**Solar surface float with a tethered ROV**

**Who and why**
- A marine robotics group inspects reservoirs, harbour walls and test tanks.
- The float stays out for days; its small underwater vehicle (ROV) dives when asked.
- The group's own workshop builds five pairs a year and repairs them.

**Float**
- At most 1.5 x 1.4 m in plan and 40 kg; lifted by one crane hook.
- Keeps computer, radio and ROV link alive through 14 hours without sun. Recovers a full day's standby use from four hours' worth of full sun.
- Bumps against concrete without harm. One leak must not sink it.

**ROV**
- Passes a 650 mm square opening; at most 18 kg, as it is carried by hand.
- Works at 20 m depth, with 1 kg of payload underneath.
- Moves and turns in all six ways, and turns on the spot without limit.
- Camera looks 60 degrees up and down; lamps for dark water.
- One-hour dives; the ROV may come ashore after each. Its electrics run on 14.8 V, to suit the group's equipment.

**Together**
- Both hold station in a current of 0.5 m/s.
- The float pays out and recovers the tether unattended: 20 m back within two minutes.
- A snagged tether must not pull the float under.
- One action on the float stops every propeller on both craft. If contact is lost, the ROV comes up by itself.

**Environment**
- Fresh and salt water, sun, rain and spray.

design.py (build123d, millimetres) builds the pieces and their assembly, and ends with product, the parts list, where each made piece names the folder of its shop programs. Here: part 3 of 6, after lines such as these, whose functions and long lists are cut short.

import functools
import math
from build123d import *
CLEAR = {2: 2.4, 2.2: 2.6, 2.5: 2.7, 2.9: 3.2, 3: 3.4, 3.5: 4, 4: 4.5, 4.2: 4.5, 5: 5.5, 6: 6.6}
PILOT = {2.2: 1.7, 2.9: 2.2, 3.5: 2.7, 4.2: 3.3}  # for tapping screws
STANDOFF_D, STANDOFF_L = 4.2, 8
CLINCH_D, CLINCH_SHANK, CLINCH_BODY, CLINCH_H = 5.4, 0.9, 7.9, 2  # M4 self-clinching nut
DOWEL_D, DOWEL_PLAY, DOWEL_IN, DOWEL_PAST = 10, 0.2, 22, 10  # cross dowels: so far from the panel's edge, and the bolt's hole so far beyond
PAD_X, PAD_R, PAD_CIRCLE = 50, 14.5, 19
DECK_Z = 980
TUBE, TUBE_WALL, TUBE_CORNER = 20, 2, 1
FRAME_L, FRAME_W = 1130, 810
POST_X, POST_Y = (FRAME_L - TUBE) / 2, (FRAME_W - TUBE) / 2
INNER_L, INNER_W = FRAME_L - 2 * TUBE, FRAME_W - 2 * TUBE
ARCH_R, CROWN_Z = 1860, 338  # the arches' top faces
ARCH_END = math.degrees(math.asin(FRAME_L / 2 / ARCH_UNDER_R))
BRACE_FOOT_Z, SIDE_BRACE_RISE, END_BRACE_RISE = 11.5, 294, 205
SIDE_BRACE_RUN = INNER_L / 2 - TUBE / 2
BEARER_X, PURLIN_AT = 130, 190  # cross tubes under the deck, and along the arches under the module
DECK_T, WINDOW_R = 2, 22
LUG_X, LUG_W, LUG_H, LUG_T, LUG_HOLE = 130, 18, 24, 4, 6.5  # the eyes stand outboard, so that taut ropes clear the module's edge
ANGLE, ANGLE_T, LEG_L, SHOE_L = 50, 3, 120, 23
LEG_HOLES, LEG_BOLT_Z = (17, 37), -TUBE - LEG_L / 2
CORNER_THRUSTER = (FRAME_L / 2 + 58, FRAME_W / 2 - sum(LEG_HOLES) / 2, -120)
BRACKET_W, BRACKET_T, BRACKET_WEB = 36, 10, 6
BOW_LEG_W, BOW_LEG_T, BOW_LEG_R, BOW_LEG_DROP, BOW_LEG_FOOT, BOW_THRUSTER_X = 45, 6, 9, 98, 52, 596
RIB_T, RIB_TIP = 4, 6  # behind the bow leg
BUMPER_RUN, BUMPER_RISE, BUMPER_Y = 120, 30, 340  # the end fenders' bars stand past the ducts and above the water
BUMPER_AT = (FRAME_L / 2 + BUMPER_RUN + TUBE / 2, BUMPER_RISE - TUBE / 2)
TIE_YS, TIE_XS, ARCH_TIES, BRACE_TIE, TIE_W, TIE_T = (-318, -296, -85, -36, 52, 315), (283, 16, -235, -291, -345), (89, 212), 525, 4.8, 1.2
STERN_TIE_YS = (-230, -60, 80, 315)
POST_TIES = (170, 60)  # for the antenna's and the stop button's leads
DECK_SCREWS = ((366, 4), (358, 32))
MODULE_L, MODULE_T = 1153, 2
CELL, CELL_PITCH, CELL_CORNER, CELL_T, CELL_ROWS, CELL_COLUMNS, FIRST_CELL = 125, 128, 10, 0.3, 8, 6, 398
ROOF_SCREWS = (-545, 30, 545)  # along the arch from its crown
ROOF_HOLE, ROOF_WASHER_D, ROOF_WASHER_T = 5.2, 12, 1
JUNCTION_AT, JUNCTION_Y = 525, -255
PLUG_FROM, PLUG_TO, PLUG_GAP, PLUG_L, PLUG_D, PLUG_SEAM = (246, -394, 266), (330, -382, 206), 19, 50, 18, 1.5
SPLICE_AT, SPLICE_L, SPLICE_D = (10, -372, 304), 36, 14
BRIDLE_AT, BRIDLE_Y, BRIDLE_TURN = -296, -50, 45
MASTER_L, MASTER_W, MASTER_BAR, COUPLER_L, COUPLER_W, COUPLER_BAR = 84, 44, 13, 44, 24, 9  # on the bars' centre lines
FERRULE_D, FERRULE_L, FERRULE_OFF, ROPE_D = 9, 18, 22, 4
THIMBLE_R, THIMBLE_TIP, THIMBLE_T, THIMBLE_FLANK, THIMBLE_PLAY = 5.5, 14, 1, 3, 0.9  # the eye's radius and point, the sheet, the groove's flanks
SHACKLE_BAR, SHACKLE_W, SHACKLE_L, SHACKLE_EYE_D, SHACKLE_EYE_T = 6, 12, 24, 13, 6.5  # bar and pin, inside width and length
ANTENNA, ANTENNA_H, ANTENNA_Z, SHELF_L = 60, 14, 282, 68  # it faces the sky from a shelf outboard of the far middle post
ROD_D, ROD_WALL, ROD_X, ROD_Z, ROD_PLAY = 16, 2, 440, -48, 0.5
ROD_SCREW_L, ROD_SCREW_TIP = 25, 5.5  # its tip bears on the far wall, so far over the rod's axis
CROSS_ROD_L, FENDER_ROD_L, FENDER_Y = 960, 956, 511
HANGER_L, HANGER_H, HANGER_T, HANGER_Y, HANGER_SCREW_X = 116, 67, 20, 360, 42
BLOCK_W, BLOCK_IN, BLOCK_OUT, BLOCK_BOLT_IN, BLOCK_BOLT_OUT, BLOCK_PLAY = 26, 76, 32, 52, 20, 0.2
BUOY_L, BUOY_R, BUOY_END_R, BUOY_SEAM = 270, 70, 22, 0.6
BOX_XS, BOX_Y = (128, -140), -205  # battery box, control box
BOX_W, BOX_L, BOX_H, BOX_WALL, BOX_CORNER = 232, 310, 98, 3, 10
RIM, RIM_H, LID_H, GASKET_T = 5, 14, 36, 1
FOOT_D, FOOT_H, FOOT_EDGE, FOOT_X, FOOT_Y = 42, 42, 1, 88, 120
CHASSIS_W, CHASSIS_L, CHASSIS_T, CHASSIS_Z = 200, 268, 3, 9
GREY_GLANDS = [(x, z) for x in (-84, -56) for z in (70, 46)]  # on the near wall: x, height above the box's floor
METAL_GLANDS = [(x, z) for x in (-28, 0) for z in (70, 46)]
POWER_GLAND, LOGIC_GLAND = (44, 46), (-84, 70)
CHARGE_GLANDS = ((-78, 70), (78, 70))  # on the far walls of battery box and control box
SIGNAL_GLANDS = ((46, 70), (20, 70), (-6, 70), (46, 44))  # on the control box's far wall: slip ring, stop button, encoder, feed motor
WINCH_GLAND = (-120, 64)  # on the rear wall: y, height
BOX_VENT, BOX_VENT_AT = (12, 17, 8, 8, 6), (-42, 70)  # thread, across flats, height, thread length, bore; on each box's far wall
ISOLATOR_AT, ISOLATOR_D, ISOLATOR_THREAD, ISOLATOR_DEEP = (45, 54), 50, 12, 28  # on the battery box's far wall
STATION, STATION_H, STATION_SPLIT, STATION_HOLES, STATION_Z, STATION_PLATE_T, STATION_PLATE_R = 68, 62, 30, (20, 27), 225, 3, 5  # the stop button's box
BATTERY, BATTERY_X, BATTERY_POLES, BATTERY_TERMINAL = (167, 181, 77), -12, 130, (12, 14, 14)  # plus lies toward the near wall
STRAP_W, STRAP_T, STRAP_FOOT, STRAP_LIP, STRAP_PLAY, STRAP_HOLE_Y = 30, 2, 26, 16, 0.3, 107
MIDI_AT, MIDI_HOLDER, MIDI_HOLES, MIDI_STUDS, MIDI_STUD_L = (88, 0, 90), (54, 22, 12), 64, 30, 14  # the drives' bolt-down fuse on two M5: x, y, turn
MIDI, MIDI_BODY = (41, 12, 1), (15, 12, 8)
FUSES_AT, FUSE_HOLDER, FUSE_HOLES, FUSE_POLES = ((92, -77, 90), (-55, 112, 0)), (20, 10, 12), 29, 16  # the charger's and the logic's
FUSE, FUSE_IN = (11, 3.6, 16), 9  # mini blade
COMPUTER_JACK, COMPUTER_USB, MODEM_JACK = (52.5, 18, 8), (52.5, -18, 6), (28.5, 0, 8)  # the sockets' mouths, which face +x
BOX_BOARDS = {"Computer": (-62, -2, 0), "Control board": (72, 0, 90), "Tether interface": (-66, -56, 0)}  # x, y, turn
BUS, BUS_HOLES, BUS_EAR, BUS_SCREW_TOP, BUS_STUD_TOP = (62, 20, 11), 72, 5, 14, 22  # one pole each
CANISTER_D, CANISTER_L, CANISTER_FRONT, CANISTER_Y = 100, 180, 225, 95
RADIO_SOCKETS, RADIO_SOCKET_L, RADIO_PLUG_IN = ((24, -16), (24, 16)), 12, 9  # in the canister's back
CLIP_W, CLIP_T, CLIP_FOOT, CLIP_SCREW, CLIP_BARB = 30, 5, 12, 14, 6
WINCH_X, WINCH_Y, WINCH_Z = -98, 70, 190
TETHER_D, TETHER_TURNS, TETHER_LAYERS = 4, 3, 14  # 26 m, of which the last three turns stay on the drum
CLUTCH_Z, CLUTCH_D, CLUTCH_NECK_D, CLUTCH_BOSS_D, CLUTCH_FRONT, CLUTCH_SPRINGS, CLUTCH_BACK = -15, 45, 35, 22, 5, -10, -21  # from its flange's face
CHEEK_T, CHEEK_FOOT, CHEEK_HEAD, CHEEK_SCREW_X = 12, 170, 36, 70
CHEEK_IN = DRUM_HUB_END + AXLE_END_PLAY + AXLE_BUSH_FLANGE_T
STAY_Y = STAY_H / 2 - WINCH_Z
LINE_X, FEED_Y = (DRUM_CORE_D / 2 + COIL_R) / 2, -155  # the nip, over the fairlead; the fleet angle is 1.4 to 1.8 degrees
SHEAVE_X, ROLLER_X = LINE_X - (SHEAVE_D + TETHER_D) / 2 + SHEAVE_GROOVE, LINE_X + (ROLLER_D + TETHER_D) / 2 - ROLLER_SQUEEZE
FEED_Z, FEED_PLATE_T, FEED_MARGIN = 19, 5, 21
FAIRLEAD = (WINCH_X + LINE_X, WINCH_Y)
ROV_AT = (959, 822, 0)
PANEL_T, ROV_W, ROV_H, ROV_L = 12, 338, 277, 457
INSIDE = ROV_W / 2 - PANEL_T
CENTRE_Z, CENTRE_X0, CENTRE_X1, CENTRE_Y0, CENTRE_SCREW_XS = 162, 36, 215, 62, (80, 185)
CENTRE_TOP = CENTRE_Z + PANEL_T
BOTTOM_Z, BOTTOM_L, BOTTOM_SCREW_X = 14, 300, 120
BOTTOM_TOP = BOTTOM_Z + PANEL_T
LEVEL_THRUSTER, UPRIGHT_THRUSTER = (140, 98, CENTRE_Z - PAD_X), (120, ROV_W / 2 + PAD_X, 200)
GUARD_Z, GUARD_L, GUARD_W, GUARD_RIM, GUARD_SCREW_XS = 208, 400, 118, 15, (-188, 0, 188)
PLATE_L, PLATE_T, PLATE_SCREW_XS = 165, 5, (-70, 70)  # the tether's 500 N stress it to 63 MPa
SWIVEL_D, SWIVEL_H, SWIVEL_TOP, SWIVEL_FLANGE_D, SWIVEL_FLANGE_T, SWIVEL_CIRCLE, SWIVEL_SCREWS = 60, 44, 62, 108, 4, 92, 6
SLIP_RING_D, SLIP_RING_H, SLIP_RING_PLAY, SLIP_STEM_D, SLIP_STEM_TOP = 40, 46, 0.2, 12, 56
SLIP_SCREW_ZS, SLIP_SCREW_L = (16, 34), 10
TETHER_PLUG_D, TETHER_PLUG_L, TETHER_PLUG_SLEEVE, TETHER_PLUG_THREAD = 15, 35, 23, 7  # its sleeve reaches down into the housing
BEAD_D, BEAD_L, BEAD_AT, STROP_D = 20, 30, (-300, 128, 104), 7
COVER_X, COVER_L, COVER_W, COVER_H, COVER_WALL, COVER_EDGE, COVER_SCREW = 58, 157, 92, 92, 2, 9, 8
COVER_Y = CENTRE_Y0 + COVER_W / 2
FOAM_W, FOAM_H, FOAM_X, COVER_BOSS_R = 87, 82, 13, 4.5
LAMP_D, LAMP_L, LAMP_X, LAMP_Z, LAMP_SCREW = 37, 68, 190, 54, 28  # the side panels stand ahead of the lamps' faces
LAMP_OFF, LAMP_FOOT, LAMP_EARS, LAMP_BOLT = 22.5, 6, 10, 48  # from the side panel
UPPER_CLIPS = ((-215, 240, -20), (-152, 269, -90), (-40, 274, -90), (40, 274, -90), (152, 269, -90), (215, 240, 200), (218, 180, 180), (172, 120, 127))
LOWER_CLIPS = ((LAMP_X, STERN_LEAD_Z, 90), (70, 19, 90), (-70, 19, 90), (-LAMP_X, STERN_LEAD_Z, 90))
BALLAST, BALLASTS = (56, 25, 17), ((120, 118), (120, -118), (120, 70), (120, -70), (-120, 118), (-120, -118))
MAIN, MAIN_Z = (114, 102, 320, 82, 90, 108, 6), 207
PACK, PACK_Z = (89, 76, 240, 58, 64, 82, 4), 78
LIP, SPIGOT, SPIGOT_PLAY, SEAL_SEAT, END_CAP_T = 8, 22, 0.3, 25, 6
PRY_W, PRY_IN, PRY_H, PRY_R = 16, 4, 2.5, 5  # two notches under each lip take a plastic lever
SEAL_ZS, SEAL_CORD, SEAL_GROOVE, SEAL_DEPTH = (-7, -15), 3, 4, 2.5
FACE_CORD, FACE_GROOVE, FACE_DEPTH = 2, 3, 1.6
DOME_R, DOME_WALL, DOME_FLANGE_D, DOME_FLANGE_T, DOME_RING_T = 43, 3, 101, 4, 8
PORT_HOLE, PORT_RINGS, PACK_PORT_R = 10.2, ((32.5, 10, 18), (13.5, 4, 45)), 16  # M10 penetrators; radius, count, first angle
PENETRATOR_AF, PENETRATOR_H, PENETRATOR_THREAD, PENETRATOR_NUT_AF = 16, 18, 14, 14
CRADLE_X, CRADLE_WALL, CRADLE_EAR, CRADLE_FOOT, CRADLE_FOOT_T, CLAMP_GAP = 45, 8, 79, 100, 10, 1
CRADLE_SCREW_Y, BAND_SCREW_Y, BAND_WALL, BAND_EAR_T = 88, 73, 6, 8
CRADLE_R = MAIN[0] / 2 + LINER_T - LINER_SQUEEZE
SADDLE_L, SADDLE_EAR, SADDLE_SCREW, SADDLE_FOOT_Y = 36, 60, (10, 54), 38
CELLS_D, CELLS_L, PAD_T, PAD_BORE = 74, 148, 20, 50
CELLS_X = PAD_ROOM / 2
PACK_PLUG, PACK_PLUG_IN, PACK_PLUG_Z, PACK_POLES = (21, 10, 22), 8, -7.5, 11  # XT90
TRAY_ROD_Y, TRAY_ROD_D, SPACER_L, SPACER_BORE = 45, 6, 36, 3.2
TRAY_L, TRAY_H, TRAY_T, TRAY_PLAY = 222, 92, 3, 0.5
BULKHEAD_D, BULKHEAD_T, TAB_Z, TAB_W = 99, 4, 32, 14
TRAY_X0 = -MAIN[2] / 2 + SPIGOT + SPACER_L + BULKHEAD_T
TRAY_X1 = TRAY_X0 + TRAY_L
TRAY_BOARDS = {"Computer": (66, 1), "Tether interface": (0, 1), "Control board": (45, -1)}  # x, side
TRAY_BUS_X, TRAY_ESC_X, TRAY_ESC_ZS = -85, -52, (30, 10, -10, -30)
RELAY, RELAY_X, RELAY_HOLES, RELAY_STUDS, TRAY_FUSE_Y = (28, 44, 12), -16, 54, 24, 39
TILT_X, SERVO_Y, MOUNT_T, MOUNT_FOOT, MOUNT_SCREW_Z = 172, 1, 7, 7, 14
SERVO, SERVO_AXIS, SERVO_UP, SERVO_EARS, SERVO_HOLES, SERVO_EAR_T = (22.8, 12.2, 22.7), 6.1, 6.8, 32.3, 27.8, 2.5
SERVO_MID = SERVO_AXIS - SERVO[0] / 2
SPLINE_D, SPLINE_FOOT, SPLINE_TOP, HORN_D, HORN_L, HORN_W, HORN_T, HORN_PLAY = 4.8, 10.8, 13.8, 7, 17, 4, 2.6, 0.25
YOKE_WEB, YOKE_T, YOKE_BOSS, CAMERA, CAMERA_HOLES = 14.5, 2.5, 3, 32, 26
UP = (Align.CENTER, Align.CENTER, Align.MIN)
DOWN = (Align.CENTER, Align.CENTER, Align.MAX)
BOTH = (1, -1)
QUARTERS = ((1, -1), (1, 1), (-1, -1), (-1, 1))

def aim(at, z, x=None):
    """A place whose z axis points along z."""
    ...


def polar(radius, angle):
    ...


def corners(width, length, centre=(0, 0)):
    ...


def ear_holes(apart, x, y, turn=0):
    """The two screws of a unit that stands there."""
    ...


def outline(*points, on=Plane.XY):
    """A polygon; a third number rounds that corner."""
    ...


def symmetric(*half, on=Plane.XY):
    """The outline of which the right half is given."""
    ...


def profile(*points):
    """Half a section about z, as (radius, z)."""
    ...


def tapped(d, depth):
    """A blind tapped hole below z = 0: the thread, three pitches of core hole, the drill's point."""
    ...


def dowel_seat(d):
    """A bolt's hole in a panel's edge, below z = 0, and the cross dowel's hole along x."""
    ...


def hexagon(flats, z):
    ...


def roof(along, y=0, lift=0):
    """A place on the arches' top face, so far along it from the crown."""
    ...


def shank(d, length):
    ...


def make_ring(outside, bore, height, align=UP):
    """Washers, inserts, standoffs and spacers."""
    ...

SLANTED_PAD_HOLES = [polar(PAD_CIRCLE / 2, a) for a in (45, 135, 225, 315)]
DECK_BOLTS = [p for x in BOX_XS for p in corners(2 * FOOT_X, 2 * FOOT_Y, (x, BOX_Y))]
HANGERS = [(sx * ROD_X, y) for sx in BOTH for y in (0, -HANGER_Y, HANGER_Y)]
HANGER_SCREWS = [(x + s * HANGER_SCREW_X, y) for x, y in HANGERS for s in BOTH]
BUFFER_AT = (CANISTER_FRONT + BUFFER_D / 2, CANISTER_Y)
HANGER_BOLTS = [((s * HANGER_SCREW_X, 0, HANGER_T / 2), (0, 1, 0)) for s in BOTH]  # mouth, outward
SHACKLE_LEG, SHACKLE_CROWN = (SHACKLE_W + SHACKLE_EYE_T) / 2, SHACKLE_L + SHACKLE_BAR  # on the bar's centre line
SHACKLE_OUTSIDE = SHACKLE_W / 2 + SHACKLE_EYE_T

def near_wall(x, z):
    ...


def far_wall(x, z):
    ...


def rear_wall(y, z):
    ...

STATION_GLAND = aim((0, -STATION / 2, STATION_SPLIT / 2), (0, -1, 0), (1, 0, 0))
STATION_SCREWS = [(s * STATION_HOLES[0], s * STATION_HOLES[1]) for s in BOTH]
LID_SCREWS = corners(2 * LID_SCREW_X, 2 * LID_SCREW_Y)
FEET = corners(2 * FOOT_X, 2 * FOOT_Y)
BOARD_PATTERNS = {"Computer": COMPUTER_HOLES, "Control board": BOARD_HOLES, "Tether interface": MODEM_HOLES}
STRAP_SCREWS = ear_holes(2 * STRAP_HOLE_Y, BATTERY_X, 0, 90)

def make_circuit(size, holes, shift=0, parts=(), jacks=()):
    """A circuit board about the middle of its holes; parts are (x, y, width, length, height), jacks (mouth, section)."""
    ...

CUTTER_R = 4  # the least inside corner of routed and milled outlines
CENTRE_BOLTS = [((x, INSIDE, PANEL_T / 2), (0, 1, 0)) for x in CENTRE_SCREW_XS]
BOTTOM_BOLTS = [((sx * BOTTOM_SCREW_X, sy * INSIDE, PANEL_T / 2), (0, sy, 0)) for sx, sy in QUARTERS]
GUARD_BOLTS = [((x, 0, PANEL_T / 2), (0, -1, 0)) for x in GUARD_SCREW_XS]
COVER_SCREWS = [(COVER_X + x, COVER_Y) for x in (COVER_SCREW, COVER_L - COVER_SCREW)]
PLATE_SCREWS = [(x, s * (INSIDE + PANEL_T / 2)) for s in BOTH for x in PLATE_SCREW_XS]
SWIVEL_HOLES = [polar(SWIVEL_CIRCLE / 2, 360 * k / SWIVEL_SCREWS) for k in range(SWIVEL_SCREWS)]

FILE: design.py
@functools.cache
def make_centre_panel():
    with BuildPart() as panel:
        with BuildSketch():
            add(outline((CENTRE_X0, CENTRE_Y0, 4), (CENTRE_X1, CENTRE_Y0, 10), (CENTRE_X1, INSIDE), (COVER_X, INSIDE), (COVER_X, 122, 12), (CENTRE_X0, 104, 8)))
            with Locations(LEVEL_THRUSTER[:2]), Locations(*SLANTED_PAD_HOLES):
                Circle(CLEAR[3] / 2, mode=Mode.SUBTRACT)
            with Locations((CRADLE_X, CRADLE_SCREW_Y), *COVER_SCREWS):
                Circle(CLEAR[4] / 2, mode=Mode.SUBTRACT)
        extrude(amount=PANEL_T)
        with Locations(*[aim(at, way, (0, 0, 1)) for at, way in CENTRE_BOLTS]):
            add(dowel_seat(5), mode=Mode.SUBTRACT)
    return panel.part


@functools.cache
def make_bottom_panel():
    end, waist = BOTTOM_L / 2, SADDLE_EAR + 4
    half = ((end, INSIDE), (end - 60, INSIDE), (end - 66, waist, 50))
    with BuildPart() as panel:
        with BuildSketch():
            add(outline(*half, *[(-x, *rest) for x, *rest in half[::-1]], *[(-x, -y, *r) for x, y, *r in half], *[(x, -y, *r) for x, y, *r in half[::-1]]))
            with PolarLocations(end, 2):
                RectangleRounded(110, 90, 36, mode=Mode.SUBTRACT)
            with Locations(*[(0, s * SADDLE_FOOT_Y) for s in BOTH]):
                Circle(CLEAR[4.2] / 2, mode=Mode.SUBTRACT)
            with Locations(*BALLASTS):
                Circle(PILOT[4.2] / 2, mode=Mode.SUBTRACT)
        extrude(amount=PANEL_T)
        with Locations(*[aim(at, way, (0, 0, 1)) for at, way in BOTTOM_BOLTS]):
            add(dowel_seat(5), mode=Mode.SUBTRACT)
    return panel.part


@functools.cache
def make_guard():
    """A bow round two upright thrusters, on three feet."""
    end, deep = GUARD_L / 2, GUARD_W - GUARD_RIM
    with BuildPart() as guard:
        with BuildSketch():
            add(symmetric((end, 0), (end, GUARD_W, 72)))
            for s in BOTH:
                add(outline((s * 12, -1), (s * 12, deep, 30), (s * (end - 24), deep, 50), (s * (end - 24), -1)), mode=Mode.SUBTRACT)
        extrude(amount=PANEL_T)
        with Locations(*[aim(at, way, (0, 0, 1)) for at, way in GUARD_BOLTS]):
            add(dowel_seat(5), mode=Mode.SUBTRACT)
    return guard.part


CRADLE_DROP = MAIN_Z - CENTRE_TOP
CRADLE_TAPS = [((s * BAND_SCREW_Y, 0, PANEL_T / 2), (0, 1, 0), 4, 14) for s in BOTH]


@functools.cache
def make_cradle():
    r, foot = CRADLE_R, CRADLE_FOOT_T - CRADLE_DROP
    with BuildPart() as cradle:
        with BuildSketch() as section:
            Circle(r + CRADLE_WALL)
            add(symmetric((CRADLE_FOOT, -CRADLE_DROP), (CRADLE_FOOT, foot, 2), (CRADLE_EAR, foot, CUTTER_R), (CRADLE_EAR, 0)))
            Circle(r, mode=Mode.SUBTRACT)
            split(bisect_by=Plane.XZ)
            fillet([v for v in section.vertices() if abs(v.Y + CRADLE_DROP) < 0.1 and abs(v.X) < CRADLE_EAR], CUTTER_R)
        extrude(amount=PANEL_T)
        for at, way, d, depth in CRADLE_TAPS:
            with Locations(aim(at, way)):
                add(tapped(d, depth), mode=Mode.SUBTRACT)
        with Locations(*[aim((s * CRADLE_SCREW_Y, 0, PANEL_T / 2), (0, 1, 0)) for s in BOTH]):
            Hole(2)  # M4
    return cradle.part


def band_section(r, ear, plane):
    """Half a ring with two ears."""
    with BuildSketch(plane) as section:
        Circle(r + BAND_WALL)
        Rectangle(2 * ear, 2 * BAND_EAR_T)
        Circle(r, mode=Mode.SUBTRACT)
        split(bisect_by=Plane.XZ, keep=Keep.BOTTOM)
        fillet([v for v in section.vertices() if abs(v.Y - BAND_EAR_T) < 0.1 and abs(v.X) < ear - 1], CUTTER_R)
    return section.sketch


@functools.cache
def make_tube_band():
    with BuildPart() as band:
        extrude(band_section(CRADLE_R, CRADLE_EAR, Plane.XY), PANEL_T)
        with Locations(*[aim((s * BAND_SCREW_Y, 0, PANEL_T / 2), (0, 1, 0)) for s in BOTH]):
            Hole(CLEAR[4] / 2)
    return band.part


@functools.cache
def make_battery_saddle():
    """Its origin is on the battery tube's axis."""
    low = BOTTOM_TOP - PACK_Z
    with BuildPart() as saddle:
        extrude(symmetric((SADDLE_FOOT_Y + 8, low), (SADDLE_FOOT_Y + 8, -36, 8), (SADDLE_EAR, -24, 4), (SADDLE_EAR, -CLAMP_GAP), on=Plane.YZ), SADDLE_L / 2,
            both=True)
        Cylinder(PACK[0] / 2, SADDLE_L, rotation=(0, 90, 0), mode=Mode.SUBTRACT)
        with Locations(*corners(*[2 * v for v in SADDLE_SCREW])):
            Hole(PILOT[4.2] / 2, 19)
        with Locations(*[(0, s * SADDLE_FOOT_Y, low) for s in BOTH]):
            Hole(PILOT[4.2] / 2, 15)
    return saddle.part

@functools.cache
def make_battery_band():
    with BuildPart() as band:
        extrude(band_section(PACK[0] / 2, SADDLE_EAR, Plane.YZ), SADDLE_L / 2, both=True)
        with Locations((0, 0, BAND_EAR_T)), Locations(*corners(*[2 * v for v in SADDLE_SCREW])):
            CounterBoreHole(CLEAR[4.2] / 2, 4.4, 0.01)
    return band.part


def cover_body(inset):
    with BuildPart() as body:
        with BuildSketch(Plane.XZ):
            add(outline((0, -20), (COVER_L, -20), (COVER_L, 66, 30), (COVER_L - 20, COVER_H - 2, 24), (18, COVER_H, 14), (0, 50, 30)))
            if inset:
                offset(amount=-inset)
        extrude(amount=COVER_W / 2 - inset, both=True)
        fillet([e for e in body.edges() if abs(e.center().Y) > 1 and e.center().Z > 0], COVER_EDGE - inset)
    return body.part


@functools.cache
def make_cover():
    with BuildPart() as cover:
        add(cover_body(0))
        add(cover_body(COVER_WALL), mode=Mode.SUBTRACT)
        split(bisect_by=Plane.XY)
        for x, wall in ((COVER_SCREW, 3), (COVER_L - COVER_SCREW, COVER_L - 3)):
            with Locations((wall, 0)):
                Box(4, 5, 20, align=UP)
            with Locations((x, 0)):
                Cylinder(COVER_BOSS_R, 20, align=UP)
                Hole(PILOT[4.2] / 2, 16)
        with BuildSketch(Plane.XY.offset(COVER_H)):  # air escapes through these as it dives
            with Locations((42, 16), (42, -16)), GridLocations(0, 5, 1, 3):
                SlotOverall(20, 2.4)
        extrude(amount=-8, mode=Mode.SUBTRACT)
    return cover.part


@functools.cache
def make_foam_block():
    """Its arch clears the thruster's screws."""
    end = COVER_L - FOAM_X
    with BuildPart() as block:
        with BuildSketch():
            add(outline((FOAM_X, 0), (end, 0), (end, FOAM_H - 10, 10), (end - 9, FOAM_H, 10), (FOAM_X + 8, FOAM_H, 8), (FOAM_X, FOAM_H - 20, 10)))
            with Locations((LEVEL_THRUSTER[0] - COVER_X, -36)):
                Circle(40, mode=Mode.SUBTRACT)
        extrude(amount=FOAM_W)
    return block.part


@functools.cache
def make_top_plate():
    with BuildPart() as plate:
        with BuildSketch():
            RectangleRounded(PLATE_L, ROV_W, 6)
            with Locations(*PLATE_SCREWS):
                Circle(CLEAR[5] / 2, mode=Mode.SUBTRACT)
            with Locations(*SWIVEL_HOLES):
                Circle(CLINCH_D / 2, mode=Mode.SUBTRACT)
            Circle(12, mode=Mode.SUBTRACT)
        extrude(amount=PLATE_T)
    return plate.part


SWIVEL_OUTSIDE = ((SWIVEL_FLANGE_D / 2, 0), (SWIVEL_FLANGE_D / 2, SWIVEL_FLANGE_T), (SWIVEL_D / 2, SWIVEL_FLANGE_T), (SWIVEL_D / 2, SWIVEL_H), (12, SWIVEL_TOP))
SWIVEL_MOUTH = TETHER_PLUG_D + 1


@functools.cache
def make_swivel_housing():
    bore = (SLIP_RING_D + SLIP_RING_PLAY) / 2
    with BuildPart() as housing:
        revolve(profile(*SWIVEL_OUTSIDE, (SWIVEL_MOUTH / 2, SWIVEL_TOP), (SWIVEL_MOUTH / 2, SLIP_RING_H), (bore, SLIP_RING_H), (bore, 1), (bore + 1, 0)),
            Axis.Z)
        with Locations(*SWIVEL_HOLES):
            Hole(CLEAR[4] / 2)
        with Locations(*[aim((0, 0, z), (-1, 0, 0)) for z in SLIP_SCREW_ZS]):
            Cylinder(2, SWIVEL_D, align=UP, mode=Mode.SUBTRACT)  # M4 for the set screws
    return housing.part


@functools.cache
def make_slip_ring_case():
    with BuildPart() as case:
        revolve(profile((0, 0), (SLIP_RING_D / 2, 0), (SLIP_RING_D / 2, SLIP_RING_H - 1), (SLIP_RING_D / 2 - 1, SLIP_RING_H), (SLIP_STEM_D / 2, SLIP_RING_H),
                        (SLIP_STEM_D / 2, SLIP_RING_H - 10), (12, SLIP_RING_H - 10), (12, 8), (0, 8)), Axis.Z)
    return case.part


@functools.cache
def make_slip_ring_stem():
    """Its top is the tether plug's socket, threaded M12 x 1."""
    r, neck = SLIP_STEM_D / 2 - 0.04, SLIP_STEM_TOP - TETHER_PLUG_THREAD - 2
    with BuildPart() as stem:
        revolve(profile((0, 8.1), (11.95, 8.1), (11.95, SLIP_RING_H - 10.05), (r, SLIP_RING_H - 10.05), (r, neck), (SLIP_STEM_D / 2, neck),
            (SLIP_STEM_D / 2, SLIP_STEM_TOP), (0, SLIP_STEM_TOP)), Axis.Z)
    return stem.part


@functools.cache
def make_tether_plug():
    """A stainless shell with its locking sleeve, in which the tether's strength member is potted, under a moulded boot."""
    with BuildPart() as plug:
        revolve(profile((0, 0), (TETHER_PLUG_D / 2, 0), (TETHER_PLUG_D / 2, TETHER_PLUG_SLEEVE, 3), (TETHER_D / 2 + 0.5, TETHER_PLUG_L), (0, TETHER_PLUG_L)),
            Axis.Z)
        Hole(SLIP_STEM_D / 2, TETHER_PLUG_THREAD)
    return plug.part


@functools.cache
def make_bead():
    with BuildPart() as bead:
        revolve(profile((0, 0), (BEAD_D / 2, 0, 4), (BEAD_D / 2, BEAD_L / 2, 16), (STROP_D / 2 + 1.5, BEAD_L), (0, BEAD_L)), Axis.Z)
        Hole(STROP_D / 2 + 0.2)
    return bead.part


@functools.cache
def make_lamp():
    r, half = LAMP_D / 2, LAMP_L / 2
    with BuildPart() as lamp:
        revolve(profile((0, -half - 12), (7, -half - 12), (7, -half), (r, -half, 5), (r, half, 1), (r - 4, half), (r - 4, half - 3), (0, half - 3)), Axis.Z)
    return lamp.part


@functools.cache
def make_lamp_glass():
    with BuildPart() as glass:
        with Locations((0, 0, LAMP_L / 2 - 3)):
            Cylinder(LAMP_D / 2 - 4, 3, align=UP)
    return glass.part


@functools.cache
def make_lamp_clamp():
    """A slit collar on a foot; the side panel is its XZ plane."""
    foot_up = (Align.CENTER, Align.MIN)
    with BuildPart() as clamp:
        with BuildSketch():
            add(symmetric((LAMP_SCREW + 7, 0), (LAMP_SCREW + 7, LAMP_FOOT, 2)))
            with Locations((0, LAMP_OFF)):
                Circle(LAMP_D / 2 + 3)
                RectangleRounded(LAMP_EARS, LAMP_BOLT + 5 - LAMP_OFF, 1.5, align=foot_up)
                Circle(LAMP_D / 2 + 0.02, mode=Mode.SUBTRACT)
                Rectangle(1.5, LAMP_BOLT, align=foot_up, mode=Mode.SUBTRACT)
        extrude(amount=11, both=True)
        with Locations(*[aim((s * LAMP_SCREW, 0, 0), (0, 1, 0)) for s in BOTH]):
            Hole(CLEAR[4.2] / 2)
        with Locations(aim((0, LAMP_BOLT, 0), (1, 0, 0))):
            Hole(CLEAR[3] / 2)
    return clamp.part


@functools.cache
def make_ballast():
    with BuildPart() as weight:
        Box(*BALLAST, align=UP)
        fillet(weight.edges().filter_by(Axis.Z), 5)
        Hole(CLEAR[4.2] / 2)
    return weight.part


# ---------------------------------------------------------------- ROV: pressure tubes

MAIN_PORTS = [polar(r, first + 360 * k / count) for r, count, first in PORT_RINGS for k in range(count)]
PACK_PORTS = [polar(PACK_PORT_R, a) for a in (45, 135, 225, 315)]  # plus, minus, vent, switch
FLANGE_TAPS = [((s * TRAY_ROD_Y, 0, -SPIGOT), (0, 0, -1), 3, 8) for s in BOTH]


def bolt_circle(tube):
    return [polar(tube[5] / 2, 360 * (k + 0.5) / tube[6]) for k in range(tube[6])]


def tube_bore(tube):
    """From the end inward, as (radius, depth): lead-in, seal seat, the through bore."""
    r = tube[1] / 2
    return (r + 1, 0), (r, 3), (r, SEAL_SEAT), (r - 0.5, SEAL_SEAT + 0.5)


@functools.cache
def make_pressure_tube(tube):
    half = tube[2] / 2
    with BuildPart() as wall:
        revolve(profile((tube[0] / 2, half), *[(r, half - z) for r, z in tube_bore(tube)], *[(r, z - half) for r, z in tube_bore(tube)[::-1]],
            (tube[0] / 2, -half)), Axis.Z)
    return wall.part


@functools.cache
def make_flange(tube):
    """The spigot points to -z; the lip lies on the tube's end at z = 0."""
    outside, seat, _, bore, face_ring, *_ = tube
    r = (seat - SPIGOT_PLAY) / 2
    with BuildPart() as flange:
        revolve(profile((bore / 2, LIP), (outside / 2, LIP), (outside / 2, 0), (r, 0), (r, 1.5 - SPIGOT), (r - 0.8, -SPIGOT), (bore / 2, -SPIGOT)), Axis.Z)
        with Locations(*[(0, 0, z - SEAL_GROOVE / 2) for z in SEAL_ZS]):
            add(make_ring(outside, seat - 2 * SEAL_DEPTH, SEAL_GROOVE), mode=Mode.SUBTRACT)
        with Locations((0, 0, LIP - FACE_DEPTH)):
            add(make_ring(face_ring + 2 * FACE_GROOVE, face_ring, LIP), mode=Mode.SUBTRACT)
        with BuildSketch():
            with PolarLocations(outside / 2 - PRY_IN + PRY_R, 2):
                SlotOverall(PRY_W, 2 * PRY_R, rotation=90)
        extrude(amount=PRY_H, mode=Mode.SUBTRACT)
        with Locations(*bolt_circle(tube)):
            Hole(1.5)  # M3
        if tube == MAIN:
            for at, way, d, depth in FLANGE_TAPS:
                with Locations(aim(at, way)):
                    add(tapped(d, depth), mode=Mode.SUBTRACT)
    return flange.part


@functools.cache
def make_end_cap(tube, ports=()):
    with BuildPart() as cap:
        Cylinder(tube[0] / 2, END_CAP_T, align=UP)
        with Locations(*bolt_circle(tube)):
            Hole(CLEAR[3] / 2)
        for port in ports:
            with Locations(port):
                Hole(PORT_HOLE / 2)
    return cap.part


@functools.cache
def make_dome():
    with BuildPart() as dome:
        with BuildSketch(Plane.XZ):
            with Locations((0, DOME_FLANGE_T)):
                Circle(DOME_R)
            Rectangle(DOME_FLANGE_D, 2 * DOME_FLANGE_T)
            with Locations((0, DOME_FLANGE_T)):
                Circle(DOME_R - DOME_WALL, mode=Mode.SUBTRACT)
            Rectangle(MAIN[0], MAIN[0], align=Align.MIN, mode=Mode.INTERSECT)
        revolve(axis=Axis.Z)
    return dome.part


DOME_RING_BORE = ((DOME_FLANGE_D / 2 + 0.2, 0), (DOME_FLANGE_D / 2 + 0.2, DOME_FLANGE_T), (DOME_R + 1, DOME_FLANGE_T), (DOME_R + 1, DOME_RING_T))


@functools.cache
def make_dome_ring():
    with BuildPart() as ring:
        revolve(profile(*DOME_RING_BORE, (MAIN[0] / 2, DOME_RING_T), (MAIN[0] / 2, 0)), Axis.Z)
        with Locations(*bolt_circle(MAIN)):
            Hole(CLEAR[3] / 2)
    return ring.part


@functools.cache
def make_penetrator(bore):
    """An M10 bulkhead bolt with its face seal; a bore takes a potted cable."""
    with BuildPart() as bolt:
        revolve(shank(10, PENETRATOR_THREAD), Axis.Z)
        extrude(hexagon(PENETRATOR_AF, 0), 8)
        Cylinder(6.5, PENETRATOR_H, align=UP)
        if bore:
            Hole(bore / 2)
    return bolt.part


@functools.cache
def make_power_switch():
    """A bulkhead bolt with a knob that is screwed in to switch on."""
    with BuildPart() as switch:
        add(make_penetrator(0))
        with BuildSketch(Plane.XY.offset(PENETRATOR_H)):
            Circle(9)
            with PolarLocations(10, 8):
                Circle(2, mode=Mode.SUBTRACT)
        extrude(amount=12)
    return switch.part


def plug_section(z, grip=0):
    """Two cut corners key the plug."""
    width, height = PACK_PLUG[0] / 2 + grip, PACK_PLUG[1] / 2 + grip
    return outline((-width, -height), (width - 3, -height), (width, 3 - height), (width, height - 3), (width - 3, height), (-width, height),
        on=Plane(origin=(0, PACK_PLUG_Z, z)))


@functools.cache
def make_battery_pack():
    with BuildPart() as pack:
        Cylinder(CELLS_D / 2, CELLS_L)
        fillet(pack.edges().filter_by(GeomType.CIRCLE), 3)
        extrude(plug_section(-CELLS_L / 2), PACK_PLUG_IN, mode=Mode.SUBTRACT)  # its socket
    return pack.part


@functools.cache
def make_battery_plug():
    with BuildPart() as plug:
        extrude(plug_section(PACK_PLUG_IN - CELLS_L / 2, 0.02), -PACK_PLUG[2])
    return plug.part


def make_battery_pad():
    return make_ring(CELLS_D, PAD_BORE, PAD_T)


# ---------------------------------------------------------------- ROV: tray and camera

TRAY_ROD_TAPS = [((0, 0, 0), (0, 0, -1), 3, 9), ((0, 0, TRAY_L), (0, 0, 1), 3, 9)]
TRAY_SCREWS = [(*p, side) for name, (x, side) in TRAY_BOARDS.items() for p in corners(*BOARD_PATTERNS[name], (x, 0))]
TRAY_M3 = ear_holes(RELAY_HOLES, RELAY_X, 0, 90) + ear_holes(FUSE_HOLES, RELAY_X, -TRAY_FUSE_Y)
SERVO_SCREWS = [(SERVO_MID + s * SERVO_HOLES / 2, 0) for s in BOTH]
MOUNT_X = TRAY_X1 + BULKHEAD_T - TILT_X


@functools.cache
def make_tray_rod():
    with BuildPart() as rod:
        Cylinder(TRAY_ROD_D / 2, TRAY_L, align=UP)
        for at, way, d, depth in TRAY_ROD_TAPS:
            with Locations(aim(at, way)):
                add(tapped(d, depth), mode=Mode.SUBTRACT)
    return rod.part


@functools.cache
def make_bulkhead():
    with BuildPart() as bulkhead:
        with BuildSketch() as plate:
            Circle(BULKHEAD_D / 2)
            Circle(TRAY_ROD_Y - 6, mode=Mode.SUBTRACT)
            Rectangle(12, BULKHEAD_D - 8)
            fillet([v for v in plate.vertices() if abs(abs(v.X) - 6) < 0.1], 3)
            with Locations(*[(0, s * TAB_Z) for s in BOTH]):
                Rectangle(TRAY_T + TRAY_PLAY, TAB_W + TRAY_PLAY, mode=Mode.SUBTRACT)
            with Locations(*[(s * TRAY_ROD_Y, 0) for s in BOTH], *[(0, s * MOUNT_SCREW_Z) for s in BOTH]):
                Circle(CLEAR[3] / 2, mode=Mode.SUBTRACT)
        extrude(amount=BULKHEAD_T)
    return bulkhead.part


@functools.cache
def make_tray():
    """An aluminium plate, which spreads the speed controllers' heat."""
    middle = (TRAY_X0 + TRAY_X1) / 2
    with BuildPart() as tray:
        with BuildSketch():
            with Locations((middle, 0)):
                Rectangle(TRAY_L - TRAY_PLAY, TRAY_H)
                with GridLocations(0, 2 * TAB_Z, 1, 2):
                    Rectangle(TRAY_L + 2 * BULKHEAD_T - TRAY_PLAY, TAB_W)
            with Locations((TRAY_X1, 0)):
                RectangleRounded(10, 40, 3, mode=Mode.SUBTRACT)  # room for the camera mount's screws
            with Locations(*[(TRAY_BOARDS["Control board"][0] - 20, s * TRAY_H / 2) for s in BOTH]):
                RectangleRounded(40, 22, 6, mode=Mode.SUBTRACT)  # leads cross from side to side here
            with Locations((TRAY_BUS_X, 0)), PolarLocations(BUS_HOLES / 2, 2, 90):
                Circle(CLEAR[3] / 2, mode=Mode.SUBTRACT)
            with Locations(*[(x, y) for x, y, _ in TRAY_SCREWS]):
                Circle(STANDOFF_D / 2, mode=Mode.SUBTRACT)
            with Locations(*TRAY_M3):
                Circle(1.5, mode=Mode.SUBTRACT)  # M3
        extrude(amount=TRAY_T)
    return tray.part


@functools.cache
def make_drive_relay():
    with BuildPart() as relay:
        Box(12, RELAY_HOLES + 8, BUS_EAR, align=UP)
        Box(*RELAY, align=UP)
        with GridLocations(0, RELAY_STUDS, 1, 2):
            Cylinder(4, RELAY[2] + 3, align=UP)
        with GridLocations(0, RELAY_HOLES, 1, 2):
            Hole(CLEAR[3] / 2)
    return relay.part


@functools.cache
def make_camera_mount():
    """Its origin and axes are the servo's."""
    with BuildPart() as mount:
        with BuildSketch():
            add(outline((MOUNT_X, -10), (12.5, -10, 8), (12.5, 10, 8), (MOUNT_X, 10)))
            with Locations((SERVO_MID, 0)):
                Rectangle(SERVO[0] + 0.5, SERVO[1] + 0.5, mode=Mode.SUBTRACT)
            with Locations(*SERVO_SCREWS):
                Circle(PILOT[2.2] / 2, mode=Mode.SUBTRACT)
        extrude(amount=-MOUNT_T)
        with Locations((MOUNT_X + MOUNT_FOOT / 2, 0, -SERVO_Y)):
            Box(MOUNT_FOOT, 2 * MOUNT_SCREW_Z + 10, 12)
        with Locations(*[aim((MOUNT_X, s * MOUNT_SCREW_Z, -SERVO_Y), (1, 0, 0)) for s in BOTH]):
            Hole(PILOT[2.9] / 2, MOUNT_FOOT)
    return mount.part


@functools.cache
def make_servo_case():
    with BuildPart() as case:
        with Locations((SERVO_MID, 0, SERVO_UP)):
            Box(*SERVO, align=DOWN)
        with Locations((SERVO_MID, 0)):
            Box(SERVO_EARS, SERVO[1], SERVO_EAR_T, align=UP)
        Cylinder(5.8, SPLINE_FOOT, align=UP)
        with Locations((-6.6, 0)):
            Cylinder(2.8, SPLINE_FOOT, align=UP)
        with Locations(*SERVO_SCREWS):
            Hole(1.15)
        with Locations((0, 0, SPLINE_FOOT)):
            Hole(SPLINE_D / 2 + 0.04, 8)
    return case.part


def horn_outline(grow):
    with BuildSketch(Plane.XY.offset(SPLINE_TOP)) as horn:
        Circle(HORN_D / 2 + grow)
        SlotOverall(HORN_L + 2 * grow, HORN_W + 2 * grow, rotation=90)
    return horn.sketch


@functools.cache
def make_servo_output():
    """The splined shaft with the two-armed horn that comes on it."""
    with BuildPart() as output:
        extrude(horn_outline(0), -HORN_T)
        with Locations((0, 0, SPLINE_TOP)):
            Cylinder(SPLINE_D / 2, SPLINE_TOP - SPLINE_FOOT + 7.9, align=DOWN)
            Hole(1, 5)  # M2
    return output.part


@functools.cache
def make_camera_yoke():
    """Its origin and axes are the servo's; its pocket is keyed on the horn."""
    low, top, face = SPLINE_TOP - HORN_T, SPLINE_TOP + 2, YOKE_WEB + YOKE_T
    with BuildPart() as yoke:
        with BuildSketch(Plane.XY.offset(low)):
            SlotOverall(HORN_L + 5, HORN_D + 4, rotation=90)
            add(outline((0, -HORN_L / 2 - 2), (face, -CAMERA / 2), (face, CAMERA / 2), (0, HORN_L / 2 + 2)))
        extrude(amount=top - low)
        extrude(outline((YOKE_WEB, -CAMERA / 2), (face, -CAMERA / 2), (face, CAMERA / 2), (YOKE_WEB, CAMERA / 2), on=Plane.XY.offset(top)), CAMERA + 1,
            dir=(0, 0, -1))
        with Locations(*[aim((face + YOKE_BOSS, y, z - SERVO_Y), (1, 0, 0)) for y, z in corners(CAMERA_HOLES, CAMERA_HOLES)]):
            Cylinder(2.6, YOKE_BOSS, align=DOWN)
            Hole(PILOT[2.2] / 2, YOKE_BOSS + YOKE_T)
        extrude(horn_outline(HORN_PLAY), -HORN_T, mode=Mode.SUBTRACT)
        Hole(CLEAR[2] / 2)
    return yoke.part


@functools.cache
def make_camera():
    with BuildPart() as camera:
        add(make_circuit((CAMERA, CAMERA), (CAMERA_HOLES, CAMERA_HOLES)))
        Box(15, 15, 6, align=UP)
        Cylinder(7, 15, align=UP)
        with Locations((0, 0, 15)):
            Hole(5, 1)
    return camera.part


# ---------------------------------------------------------------- where everything stands

X, Y, Z = Vector(1, 0, 0), Vector(0, 1, 0), Vector(0, 0, 1)
FLOAT = Pos(0, 0, DECK_Z)
ROV = Pos(*ROV_AT) * Rot(0, 0, 90)
FLIP = Rot(180, 0, 0)


def lifted(height):
    return Pos(0, 0, height)


def on(frames, *places):
    """Each place in each frame."""
    return [frame * place for frame in (frames if isinstance(frames, list) else [frames]) for place in places]


def above(points, height):
    return [Pos(x, y, height) for x, y in points]


def below(points, height):
    return [Pos(x, y, height) * FLIP for x, y in points]


def dowels(panel, bolts, face=1):
    """A panel's cross dowels, drawn toward its edge, with their slots in its upper (1) or lower (-1) face."""
    return [panel * aim(Vector(at) - Vector(way) * (DOWEL_IN - DOWEL_PLAY / 2) + face * at[2] * Z, face * Z, way) for at, way in bolts]


def coupler(side, angle):
    """A red link that hangs in the master link and stands on its straight side on the roof."""
    eye = Rot(0, 0, BRIDLE_TURN + side) * Pos((MASTER_L - MASTER_W) / 2, 0) * Rot(0, 0, angle)
    x, y, _ = (eye * Pos(MASTER_W / 2 + (COUPLER_L - COUPLER_W) / 2, 0)).position
    return FLOAT * roof(BRIDLE_AT + x, BRIDLE_Y + y, BRIDLE_LIFT) * Rot(0, 0, BRIDLE_TURN + side + angle) * Rot(90, 0, 0)


THRUSTERS = [
    *[FLOAT * aim((sx * CORNER_THRUSTER[0], sy * CORNER_THRUSTER[1], CORNER_THRUSTER[2]), (-sx, sy, 0), Z) for sx, sy in QUARTERS],
    FLOAT * aim((BOW_THRUSTER_X, 0, -BOW_LEG_DROP - PAD_X), -X, Z),
    *[ROV * aim((sx * LEVEL_THRUSTER[0], sy * LEVEL_THRUSTER[1], LEVEL_THRUSTER[2]), (-sx, sy, 0), Z) for sx, sy in QUARTERS],
    *[ROV * aim((sx * UPRIGHT_THRUSTER[0], sy * UPRIGHT_THRUSTER[1], UPRIGHT_THRUSTER[2]), Z, -sy * Y) for sx, sy in QUARTERS],
]
# Thrusters that lie parallel turn opposite ways, so that their torques cancel: a level front pair is of one hand, the rear pair of the other.
LEVEL_HANDS, UPRIGHT_HANDS = [sx for sx, _ in QUARTERS], [sx * sy for sx, sy in QUARTERS]
HANDS = [*LEVEL_HANDS, 1, *LEVEL_HANDS, *UPRIGHT_HANDS]
FLOAT_THRUSTERS = 5
ARCH_HALF = ARCH_R * math.radians(ARCH_END)
BRACKETS = [FLOAT * aim((sx * FRAME_L / 2, sy * CORNER_THRUSTER[1], LEG_BOLT_Z), Z, sx * X) for sx, sy in QUARTERS]
BRACKET_BOLTS = on(BRACKETS, *[aim((BRACKET_T, s * (LEG_HOLES[1] - LEG_HOLES[0]) / 2, 0), X) for s in BOTH])
END_BLOCKS = [FLOAT * aim((sx * ROD_X, sy * FENDER_Y, ROD_Z), Z, -sy * X) for sy in (-1, 1) for sx in BOTH]
BLOCK_BOLTS = on(END_BLOCKS, *above([(0, BLOCK_BOLT_IN), (0, -BLOCK_BOLT_OUT)], BLOCK_W / 2))
BOXES = BATTERY_BOX, CONTROL_BOX = [FLOAT * Pos(x, BOX_Y, FOOT_H) for x in BOX_XS]
BATTERY_PLATE, CONTROL_PLATE = on(BOXES, lifted(CHASSIS_Z + CHASSIS_T))
BIG_GLANDS = on(BOXES, near_wall(*POWER_GLAND)) + [box * far_wall(*p) for box, p in zip(BOXES, CHARGE_GLANDS)]
PLASTIC_GLANDS = on(CONTROL_BOX, *[near_wall(*p) for p in GREY_GLANDS])
BOX_VENTS = on(BOXES, far_wall(*BOX_VENT_AT))
STOP_BOX = FLOAT * aim((0, FRAME_W / 2 + STATION_PLATE_T, STATION_Z), Y, -X)
BRASS_GLANDS = [BATTERY_BOX * near_wall(*LOGIC_GLAND),
    *on(CONTROL_BOX, *[near_wall(*p) for p in METAL_GLANDS], rear_wall(*WINCH_GLAND), *[far_wall(*p) for p in SIGNAL_GLANDS]), STOP_BOX * STATION_GLAND]
SWITCHES = [BATTERY_BOX * far_wall(*ISOLATOR_AT), STOP_BOX * lifted(STATION_H)]
BATTERY_AT = BATTERY_PLATE * Pos(BATTERY_X, 0)
MIDI_PLACE, *BOX_FUSES = [BATTERY_PLATE * Pos(x, y) * Rot(0, 0, turn) for x, y, turn in (MIDI_AT, *FUSES_AT)]
WINCH = FLOAT * aim((WINCH_X, WINCH_Y, WINCH_Z), -Y, X)
CHEEKS = [WINCH * aim((0, 0, s * CHEEK_IN), s * Z, s * X) for s in (-1, 1)]  # motor's side, slip ring's side
WINCH_MOTOR, WINCH_RING = on(CHEEKS, aim((0, 0, CHEEK_T), -Z, -X))
STAY = WINCH * aim((CHEEK_T / 2, STAY_Y, 0), -X, Z)
CLUTCH = WINCH * lifted(CLUTCH_Z)
FEED, ROLLER, SHEAVE = on(WINCH, aim((ROLLER_X, FEED_Y, FEED_Z), -Z, X), Pos(ROLLER_X, FEED_Y), Pos(SHEAVE_X, FEED_Y))
BELL = FLOAT * Pos(*FAIRLEAD, -DECK_T) * FLIP
HANGERS_AT = [FLOAT * aim((x, y + HANGER_T / 2, -DECK_T), -Y, X) for x, y in HANGERS]
IN_WALL = lifted(-BOX_WALL) * FLIP
CANISTER = FLOAT * aim((CANISTER_FRONT, CANISTER_Y, CLIP_FOOT + CANISTER_D / 2), X, Y)
ON_RADIO = [CANISTER * aim((*at, RADIO_PLUG_IN - RADIO_SOCKET_L - CANISTER_L), -Z, X) for at in RADIO_SOCKETS]
ON_ROOF = [FLOAT * roof(along, s * POST_Y) for s in (-1, 1) for along in ROOF_SCREWS]
JUNCTION = FLOAT * roof(JUNCTION_AT, JUNCTION_Y, MODULE_T)
PLUGS = on(FLOAT * aim((Vector(PLUG_FROM) + Vector(PLUG_TO)) / 2, Vector(PLUG_TO) - Vector(PLUG_FROM), (Vector(PLUG_TO) - Vector(PLUG_FROM)).cross(Y)),
    *[Pos(s * PLUG_GAP / 2, 0) for s in BOTH])
SPLICE = FLOAT * aim(SPLICE_AT, -X)
ON_ARCH = [FLOAT * roof(along, -POST_Y, -TUBE / 2) * aim((0, 0, 0), X, Y) for along in ARCH_TIES]
ON_BRACE = FLOAT * aim((-INNER_L / 2, -POST_Y, BRACE_FOOT_Z), (SIDE_BRACE_RUN, 0, SIDE_BRACE_RISE), Y) * lifted(BRACE_TIE)
ON_POST = [FLOAT * Pos(0, POST_Y, z) for z in POST_TIES]
ANTENNA_PLACE = FLOAT * Pos(0, FRAME_W / 2 + SHELF_L - ANTENNA / 2 - 1, ANTENNA_Z)
TIES = [  # place, and the tube and its number
    *[(FLOAT * aim((POST_X, y, -TUBE / 2), -Y, X), "End rail", 1) for y in TIE_YS],
    *[(FLOAT * aim((-POST_X, y, -TUBE / 2), Y, -X), "End rail", 2) for y in STERN_TIE_YS],
    *[(FLOAT * aim((x, -POST_Y, -TUBE / 2), -X, -Y), "Side rail", 1) for x in TIE_XS], *[(at, "Arch", 1) for at in ON_ARCH], (ON_BRACE, "Side brace", 3),
    *[(at, "Mid post", 2) for at in ON_POST],
]
BRIDLE_LIFT = MODULE_T + CELL_T + (COUPLER_W + COUPLER_BAR) / 2
COUPLERS = [coupler(side, angle) for side in (0, 180) for angle in (-BRIDLE_TURN, 25)]
LUGS = [FLOAT * roof(sx * LUG_X, sy * FRAME_W / 2, -TUBE / 2) * aim((sy * LUG_T / 2, 0, 0), -sy * X, Z) for sx, sy in QUARTERS]
SHACKLES = on(LUGS, Pos((SHACKLE_BAR - LUG_HOLE) / 2, LUG_H - LUG_W / 2, LUG_T / 2))
THIMBLES = [  # at the coupling links, then hanging in the shackles
    *on(COUPLERS, Pos((COUPLER_L - COUPLER_BAR) / 2 + THIMBLE_R - THIMBLE_PLAY, 0) * Rot(90, 0, 0)),
    *on(SHACKLES, Pos(SHACKLE_BAR / 2 + THIMBLE_PLAY - THIMBLE_R - SHACKLE_CROWN, 0) * Rot(0, 0, -90))]
FERRULES = on(THIMBLES, aim((FERRULE_OFF, 0, 0), X, Y))

SIDES = on(ROV, Rot(0, 0, 180), Rot(0, 0, 0))  # starboard, port
SIDE_PANELS = on(SIDES, aim((0, INSIDE, 0), Y, -X))
LEAD_CLIPS = [panel * Pos(x, z, PANEL_T) * Rot(0, 0, turn)
    for panel, clips in zip(SIDE_PANELS, (UPPER_CLIPS + LOWER_CLIPS[1:], LOWER_CLIPS[:-1])) for x, z, turn in clips]
CENTRE_PANELS = [ROV * aim((0, 0, CENTRE_Z + (1 - sx * sy) * PANEL_T / 2), sx * sy * Z, sx * X) for sx, sy in QUARTERS]

BOTTOM_PANEL, GUARDS = ROV * lifted(BOTTOM_Z), on(SIDES, Pos(0, ROV_W / 2, GUARD_Z))
BEADS = [ROV * aim(BEAD_AT, s * Y) * lifted(1) for s in BOTH]
COVERS = [ROV * aim((sx * COVER_X, sy * COVER_Y, CENTRE_TOP), Z, sx * X) for sx, sy in QUARTERS]
CRADLES = [ROV * aim((s * CRADLE_X - PANEL_T / 2, 0, MAIN_Z), X, Y) for s in BOTH]
LAMPS = [ROV * aim((LAMP_X, s * (ROV_W / 2 + LAMP_OFF), LAMP_Z), X) for s in (-1, 1)]
LAMP_CLAMPS = [ROV * aim((LAMP_X, s * ROV_W / 2, LAMP_Z), X, -s * Z) for s in (-1, 1)]
SWIVEL = ROV * lifted(ROV_H + PLATE_T)
MAIN_AT, PACK_AT = ROV * lifted(MAIN_Z), ROV * lifted(PACK_Z)
MAIN_ENDS = [MAIN_AT * aim((s * MAIN[2] / 2, 0, 0), s * X, Y) for s in (-1, 1)]  # rear, front
PACK_ENDS = [PACK_AT * aim((s * PACK[2] / 2, 0, 0), s * X, Y) for s in (-1, 1)]
CELLS_AT = PACK_AT * aim((CELLS_X, 0, 0), X, Y)
MAIN_HOLES, PACK_HOLES = on(MAIN_ENDS[0], *above(MAIN_PORTS, LIP + END_CAP_T)), on(PACK_ENDS[0], *above(PACK_PORTS, LIP + END_CAP_T))
VENT_PORT, DEPTH_PORT, TETHER_PORT, LAMP_PORT, POWER_PORTS = 7, 2, 12, 13, (10, 11)
THRUSTER_PORTS = {1: (8, 9, 0, 1), -1: (6, 5, 4, 3)}  # port and starboard, from the top down
PENETRATORS = [at for k, at in enumerate(MAIN_HOLES) if k not in (VENT_PORT, DEPTH_PORT)] + PACK_HOLES[:2]
TRAY = MAIN_AT * aim((0, 0, 0), -Y, X)
TRAY_FACES = {s: TRAY * aim((0, 0, s * TRAY_T / 2), s * Z, X) for s in BOTH}
FUSE_HOLDERS = [*BOX_FUSES, TRAY_FACES[-1] * Pos(RELAY_X, TRAY_FUSE_Y)]  # charger, the float's logic, the ROV's logic
TRAY_RODS = [MAIN_AT * aim((TRAY_X0, s * TRAY_ROD_Y, 0), X) for s in BOTH]
SERVO_AT = MAIN_AT * aim((TILT_X, SERVO_Y, 0), Y, X)
CAMERA_AT = SERVO_AT * aim((YOKE_WEB + YOKE_T + YOKE_BOSS, 0, -SERVO_Y), X, Y)
BOARDS = {name: [CONTROL_PLATE * Pos(*BOX_BOARDS[name][:2], STANDOFF_L - CHASSIS_T) * Rot(0, 0, BOX_BOARDS[name][2]),
    TRAY_FACES[side] * Pos(x, 0, STANDOFF_L - TRAY_T)] for name, (x, side) in TRAY_BOARDS.items()}
TRAY_STANDOFFS = [TRAY * aim((x, y, -side * TRAY_T / 2), side * Z) for x, y, side in TRAY_SCREWS]
NETWORK_PLUGS = [BOARDS[name][k] * Pos(jack) for k in (0, 1) for name, jack in (("Computer", COMPUTER_JACK), ("Tether interface", MODEM_JACK))]
USB_PLUGS = on(BOARDS["Computer"], Pos(COMPUTER_USB))

PLACES = {
    # the welded frame
    "Side rail": [FLOAT * aim((-s * POST_X, s * POST_Y, -TUBE / 2), Z, s * X) for s in (-1, 1)],
    "End rail": [FLOAT * aim((s * POST_X, s * POST_Y, -TUBE / 2), Z, -s * Y) for s in BOTH],
    "Cross tube": on(FLOAT, *[at * Pos(0, -INNER_W / 2) * Rot(0, 0, 90)
        for at in [Pos(s * BEARER_X, 0, -DECK_T - TUBE / 2) for s in BOTH]
        + [roof(s * along, 0, -TUBE / 2 - 0.05) for along in (ARCH_HALF - TUBE / 2, PURLIN_AT) for s in BOTH]
        + [Pos(s * BUMPER_AT[0], 0, BUMPER_AT[1]) for s in BOTH]]),  # the last two carry the end fenders
    "Deck": [FLOAT * lifted(-DECK_T)],
    "Corner post": [FLOAT * aim((sx * POST_X, sy * POST_Y, 0), sx * Y, Z) for sx, sy in QUARTERS],
    "Mid post": [FLOAT * aim((0, s * POST_Y, 0), Y, Z) for s in (-1, 1)],
    "Side brace": [FLOAT * aim((sx * INNER_L / 2, sy * POST_Y, BRACE_FOOT_Z), sx * Y, (-sx * SIDE_BRACE_RUN, 0, SIDE_BRACE_RISE)) for sx, sy in QUARTERS],
    "End brace": [FLOAT * aim((s * POST_X, INNER_W / 2, BRACE_FOOT_Z), -X, (0, -INNER_W, END_BRACE_RISE)) for s in BOTH],
    "Bumper arm": [FLOAT * aim((sx * FRAME_L / 2, sy * BUMPER_Y, -TUBE / 2), -sx * Y, (sx * BUMPER_RUN, 0, BUMPER_RISE)) for sx, sy in QUARTERS],
    "Arch": [FLOAT * Pos(0, s * POST_Y) for s in (-1, 1)],
    "Arch cap": [FLOAT * roof(sx * ARCH_HALF, sy * POST_Y, -TUBE / 2) * Rot(0, sx * 90, 0) for sx, sy in QUARTERS]
        + [FLOAT * aim((sx * BUMPER_AT[0], sy * INNER_W / 2, BUMPER_AT[1]), sy * Y, X) for sx, sy in QUARTERS],  # and on the end fenders' bars
    "Lifting lug": LUGS,
    "Stop plate": [STOP_BOX * lifted(-STATION_PLATE_T)],
    "Corner leg": [FLOAT * aim((sx * FRAME_L / 2, sy * FRAME_W / 2, LEG_BOLT_Z), sx * sy * Z, -sx * X) for sx, sy in QUARTERS],
    "Corner shoe": [FLOAT * aim((sx * (FRAME_L / 2 + ANGLE_T), sy * (FRAME_W / 2 + ANGLE_T), SHOE_L / 2 - TUBE), sx * sy * Z, -sx * X) for sx, sy in QUARTERS],
    "Bow leg": [FLOAT * Pos(FRAME_L / 2, 0)],
    "Bow rib": [FLOAT * aim((FRAME_L / 2, RIB_T / 2, -TUBE), -Y, X)],
    "Thruster bracket": BRACKETS,
    "Bracket bolt": BRACKET_BOLTS,
    "Bracket nut": on(BRACKET_BOLTS, lifted(-BRACKET_T - ANGLE_T) * FLIP),
    "Cable tie": [at for at, _, _ in TIES],
    "Deck screw": on(FLOAT, *above(DECK_SCREWS, 0)),
    # fenders
    "Hanger": HANGERS_AT,
    "Hanger dowel": [at for hanger in HANGERS_AT for at in dowels(hanger, HANGER_BOLTS)],
    "Hanger screw": on(FLOAT, *above(HANGER_SCREWS, 0)),
    "Rod set screw": on(FLOAT, *below([(s * ROD_X, 0) for s in BOTH], ROD_Z + ROD_SCREW_TIP - ROD_SCREW_L)),
    "Cross rod": [FLOAT * Pos(s * ROD_X, 0, ROD_Z) for s in BOTH],
    "White float": [FLOAT * aim((sx * ROD_X, sy * HANGER_Y / 2, ROD_Z), Y) for sx, sy in QUARTERS],
    "Float bush": on(FLOAT, *[aim((sx * ROD_X, sy * HANGER_Y / 2 + s * BUOY_L / 2, ROD_Z), s * Y) for sx, sy in QUARTERS for s in BOTH]),
    "Fender rod": [FLOAT * Pos(0, s * FENDER_Y, ROD_Z) * Rot(0, 0, 90) for s in (-1, 1)],
    "Orange fender": [FLOAT * aim((0, sy * FENDER_Y, ROD_Z), Z, sx * X) for sy in (-1, 1) for sx in BOTH],
    "End block": END_BLOCKS,
    "Rod plug": [FLOAT * aim((sx * FENDER_ROD_L / 2, sy * FENDER_Y, ROD_Z), sx * X) for sy in (-1, 1) for sx in BOTH],
    "Block bolt": BLOCK_BOLTS,
    "Block nut": on(BLOCK_BOLTS, lifted(-BLOCK_W) * FLIP),
    "End fender": [FLOAT * aim((s * (BUMPER_AT[0] + TUBE / 2), 0, BUMPER_AT[1]), Z, s * X) for s in BOTH],
    # roof
    "Solar laminate": [FLOAT],
    "Solar cells": [FLOAT * roof(FIRST_CELL - k * CELL_PITCH) * lifted(-CROWN_Z) for k in range(CELL_ROWS)],
    "Junction box": [JUNCTION],
    "Rivet nut": ON_ROOF,
    "Roof washer": on(ON_ROOF, lifted(MODULE_T)),
    "Roof screw": on(ON_ROOF, lifted(MODULE_T + ROOF_WASHER_T)),
    "Solar plug": on(PLUGS, lifted(PLUG_SEAM / 2)),
    "Solar socket": on(PLUGS, FLIP * lifted(PLUG_SEAM / 2)),
    "Lead splice": [SPLICE * lifted(-SPLICE_L / 2)],
    "Master link": [FLOAT * roof(BRIDLE_AT, BRIDLE_Y, BRIDLE_LIFT) * Rot(0, 0, BRIDLE_TURN)],
    "Coupling link": COUPLERS,
    "Rope ferrule": FERRULES,
    "Rope thimble": THIMBLES,
    "Shackle": SHACKLES,
    "Shackle pin": on(SHACKLES, lifted(SHACKLE_OUTSIDE)),
    "Antenna": [ANTENNA_PLACE],
    # boxes
    "Box foot": on(FLOAT, *above(DECK_BOLTS, 0)),
    "Foot screw": on(FLOAT, *below(DECK_BOLTS, -DECK_T)),
    "Battery box": [BATTERY_BOX],
    "Control box": [CONTROL_BOX],
    "Box gasket": on(BOXES, lifted(BOX_H - 0.125)),
    "Box lid": on(BOXES, lifted(BOX_H + GASKET_T)),
    "Lid screw": on(BOXES, *above(LID_SCREWS, BOX_H + GASKET_T + 12)),
    "Bolt seal": on(BOXES, *above(FEET, -FACE_DEPTH / 2)),
    "Box bolt": on([BATTERY_PLATE, CONTROL_PLATE], *above(FEET, 0)),
    "Box nut": on(FLOAT, *below([*DECK_SCREWS, BUFFER_AT], -DECK_T)),
    "White gland": BIG_GLANDS,
    "White gland nut": on(BIG_GLANDS, IN_WALL),
    "Grey gland": PLASTIC_GLANDS,
    "Box vent": BOX_VENTS,
    "Grey gland nut": on(PLASTIC_GLANDS + BOX_VENTS, IN_WALL),
    "Metal gland": BRASS_GLANDS,
    "Metal gland nut": on(BRASS_GLANDS, IN_WALL),
    "Isolator switch": SWITCHES[:1],
    "Stop button": SWITCHES[1:],
    "Isolator nut": on(SWITCHES[:1], IN_WALL),
    "Switch nut": on(SWITCHES[1:], IN_WALL),
    "Stop box": [STOP_BOX],
    "Stop box lid": [STOP_BOX],
    "Stop box screw": on(STOP_BOX, *above(STATION_SCREWS, BOX_WALL)),
    "Stop box nut": on(STOP_BOX, *below(STATION_SCREWS, -STATION_PLATE_T)),
    "Battery plate": [BATTERY_BOX * lifted(CHASSIS_Z)],
    "Battery": [BATTERY_AT],
    "Battery strap": [BATTERY_AT],
    "Strap screw": on(BATTERY_PLATE, *above(STRAP_SCREWS, STRAP_T)),
    "Drive fuse holder": [MIDI_PLACE],
    "Drive fuse": [MIDI_PLACE * lifted(MIDI_HOLDER[2])],
    "Drive fuse nut": on(MIDI_PLACE, *above(ear_holes(MIDI_STUDS, 0, 0), MIDI_HOLDER[2] + MIDI[2])),
    "Fuse holder": FUSE_HOLDERS,
    "Charge fuse": on(FUSE_HOLDERS[:1], lifted(FUSE_HOLDER[2] - FUSE_IN)),
    "Logic fuse": on(FUSE_HOLDERS[1:], lifted(FUSE_HOLDER[2] - FUSE_IN)),
    "Control plate": [CONTROL_BOX * lifted(CHASSIS_Z)],
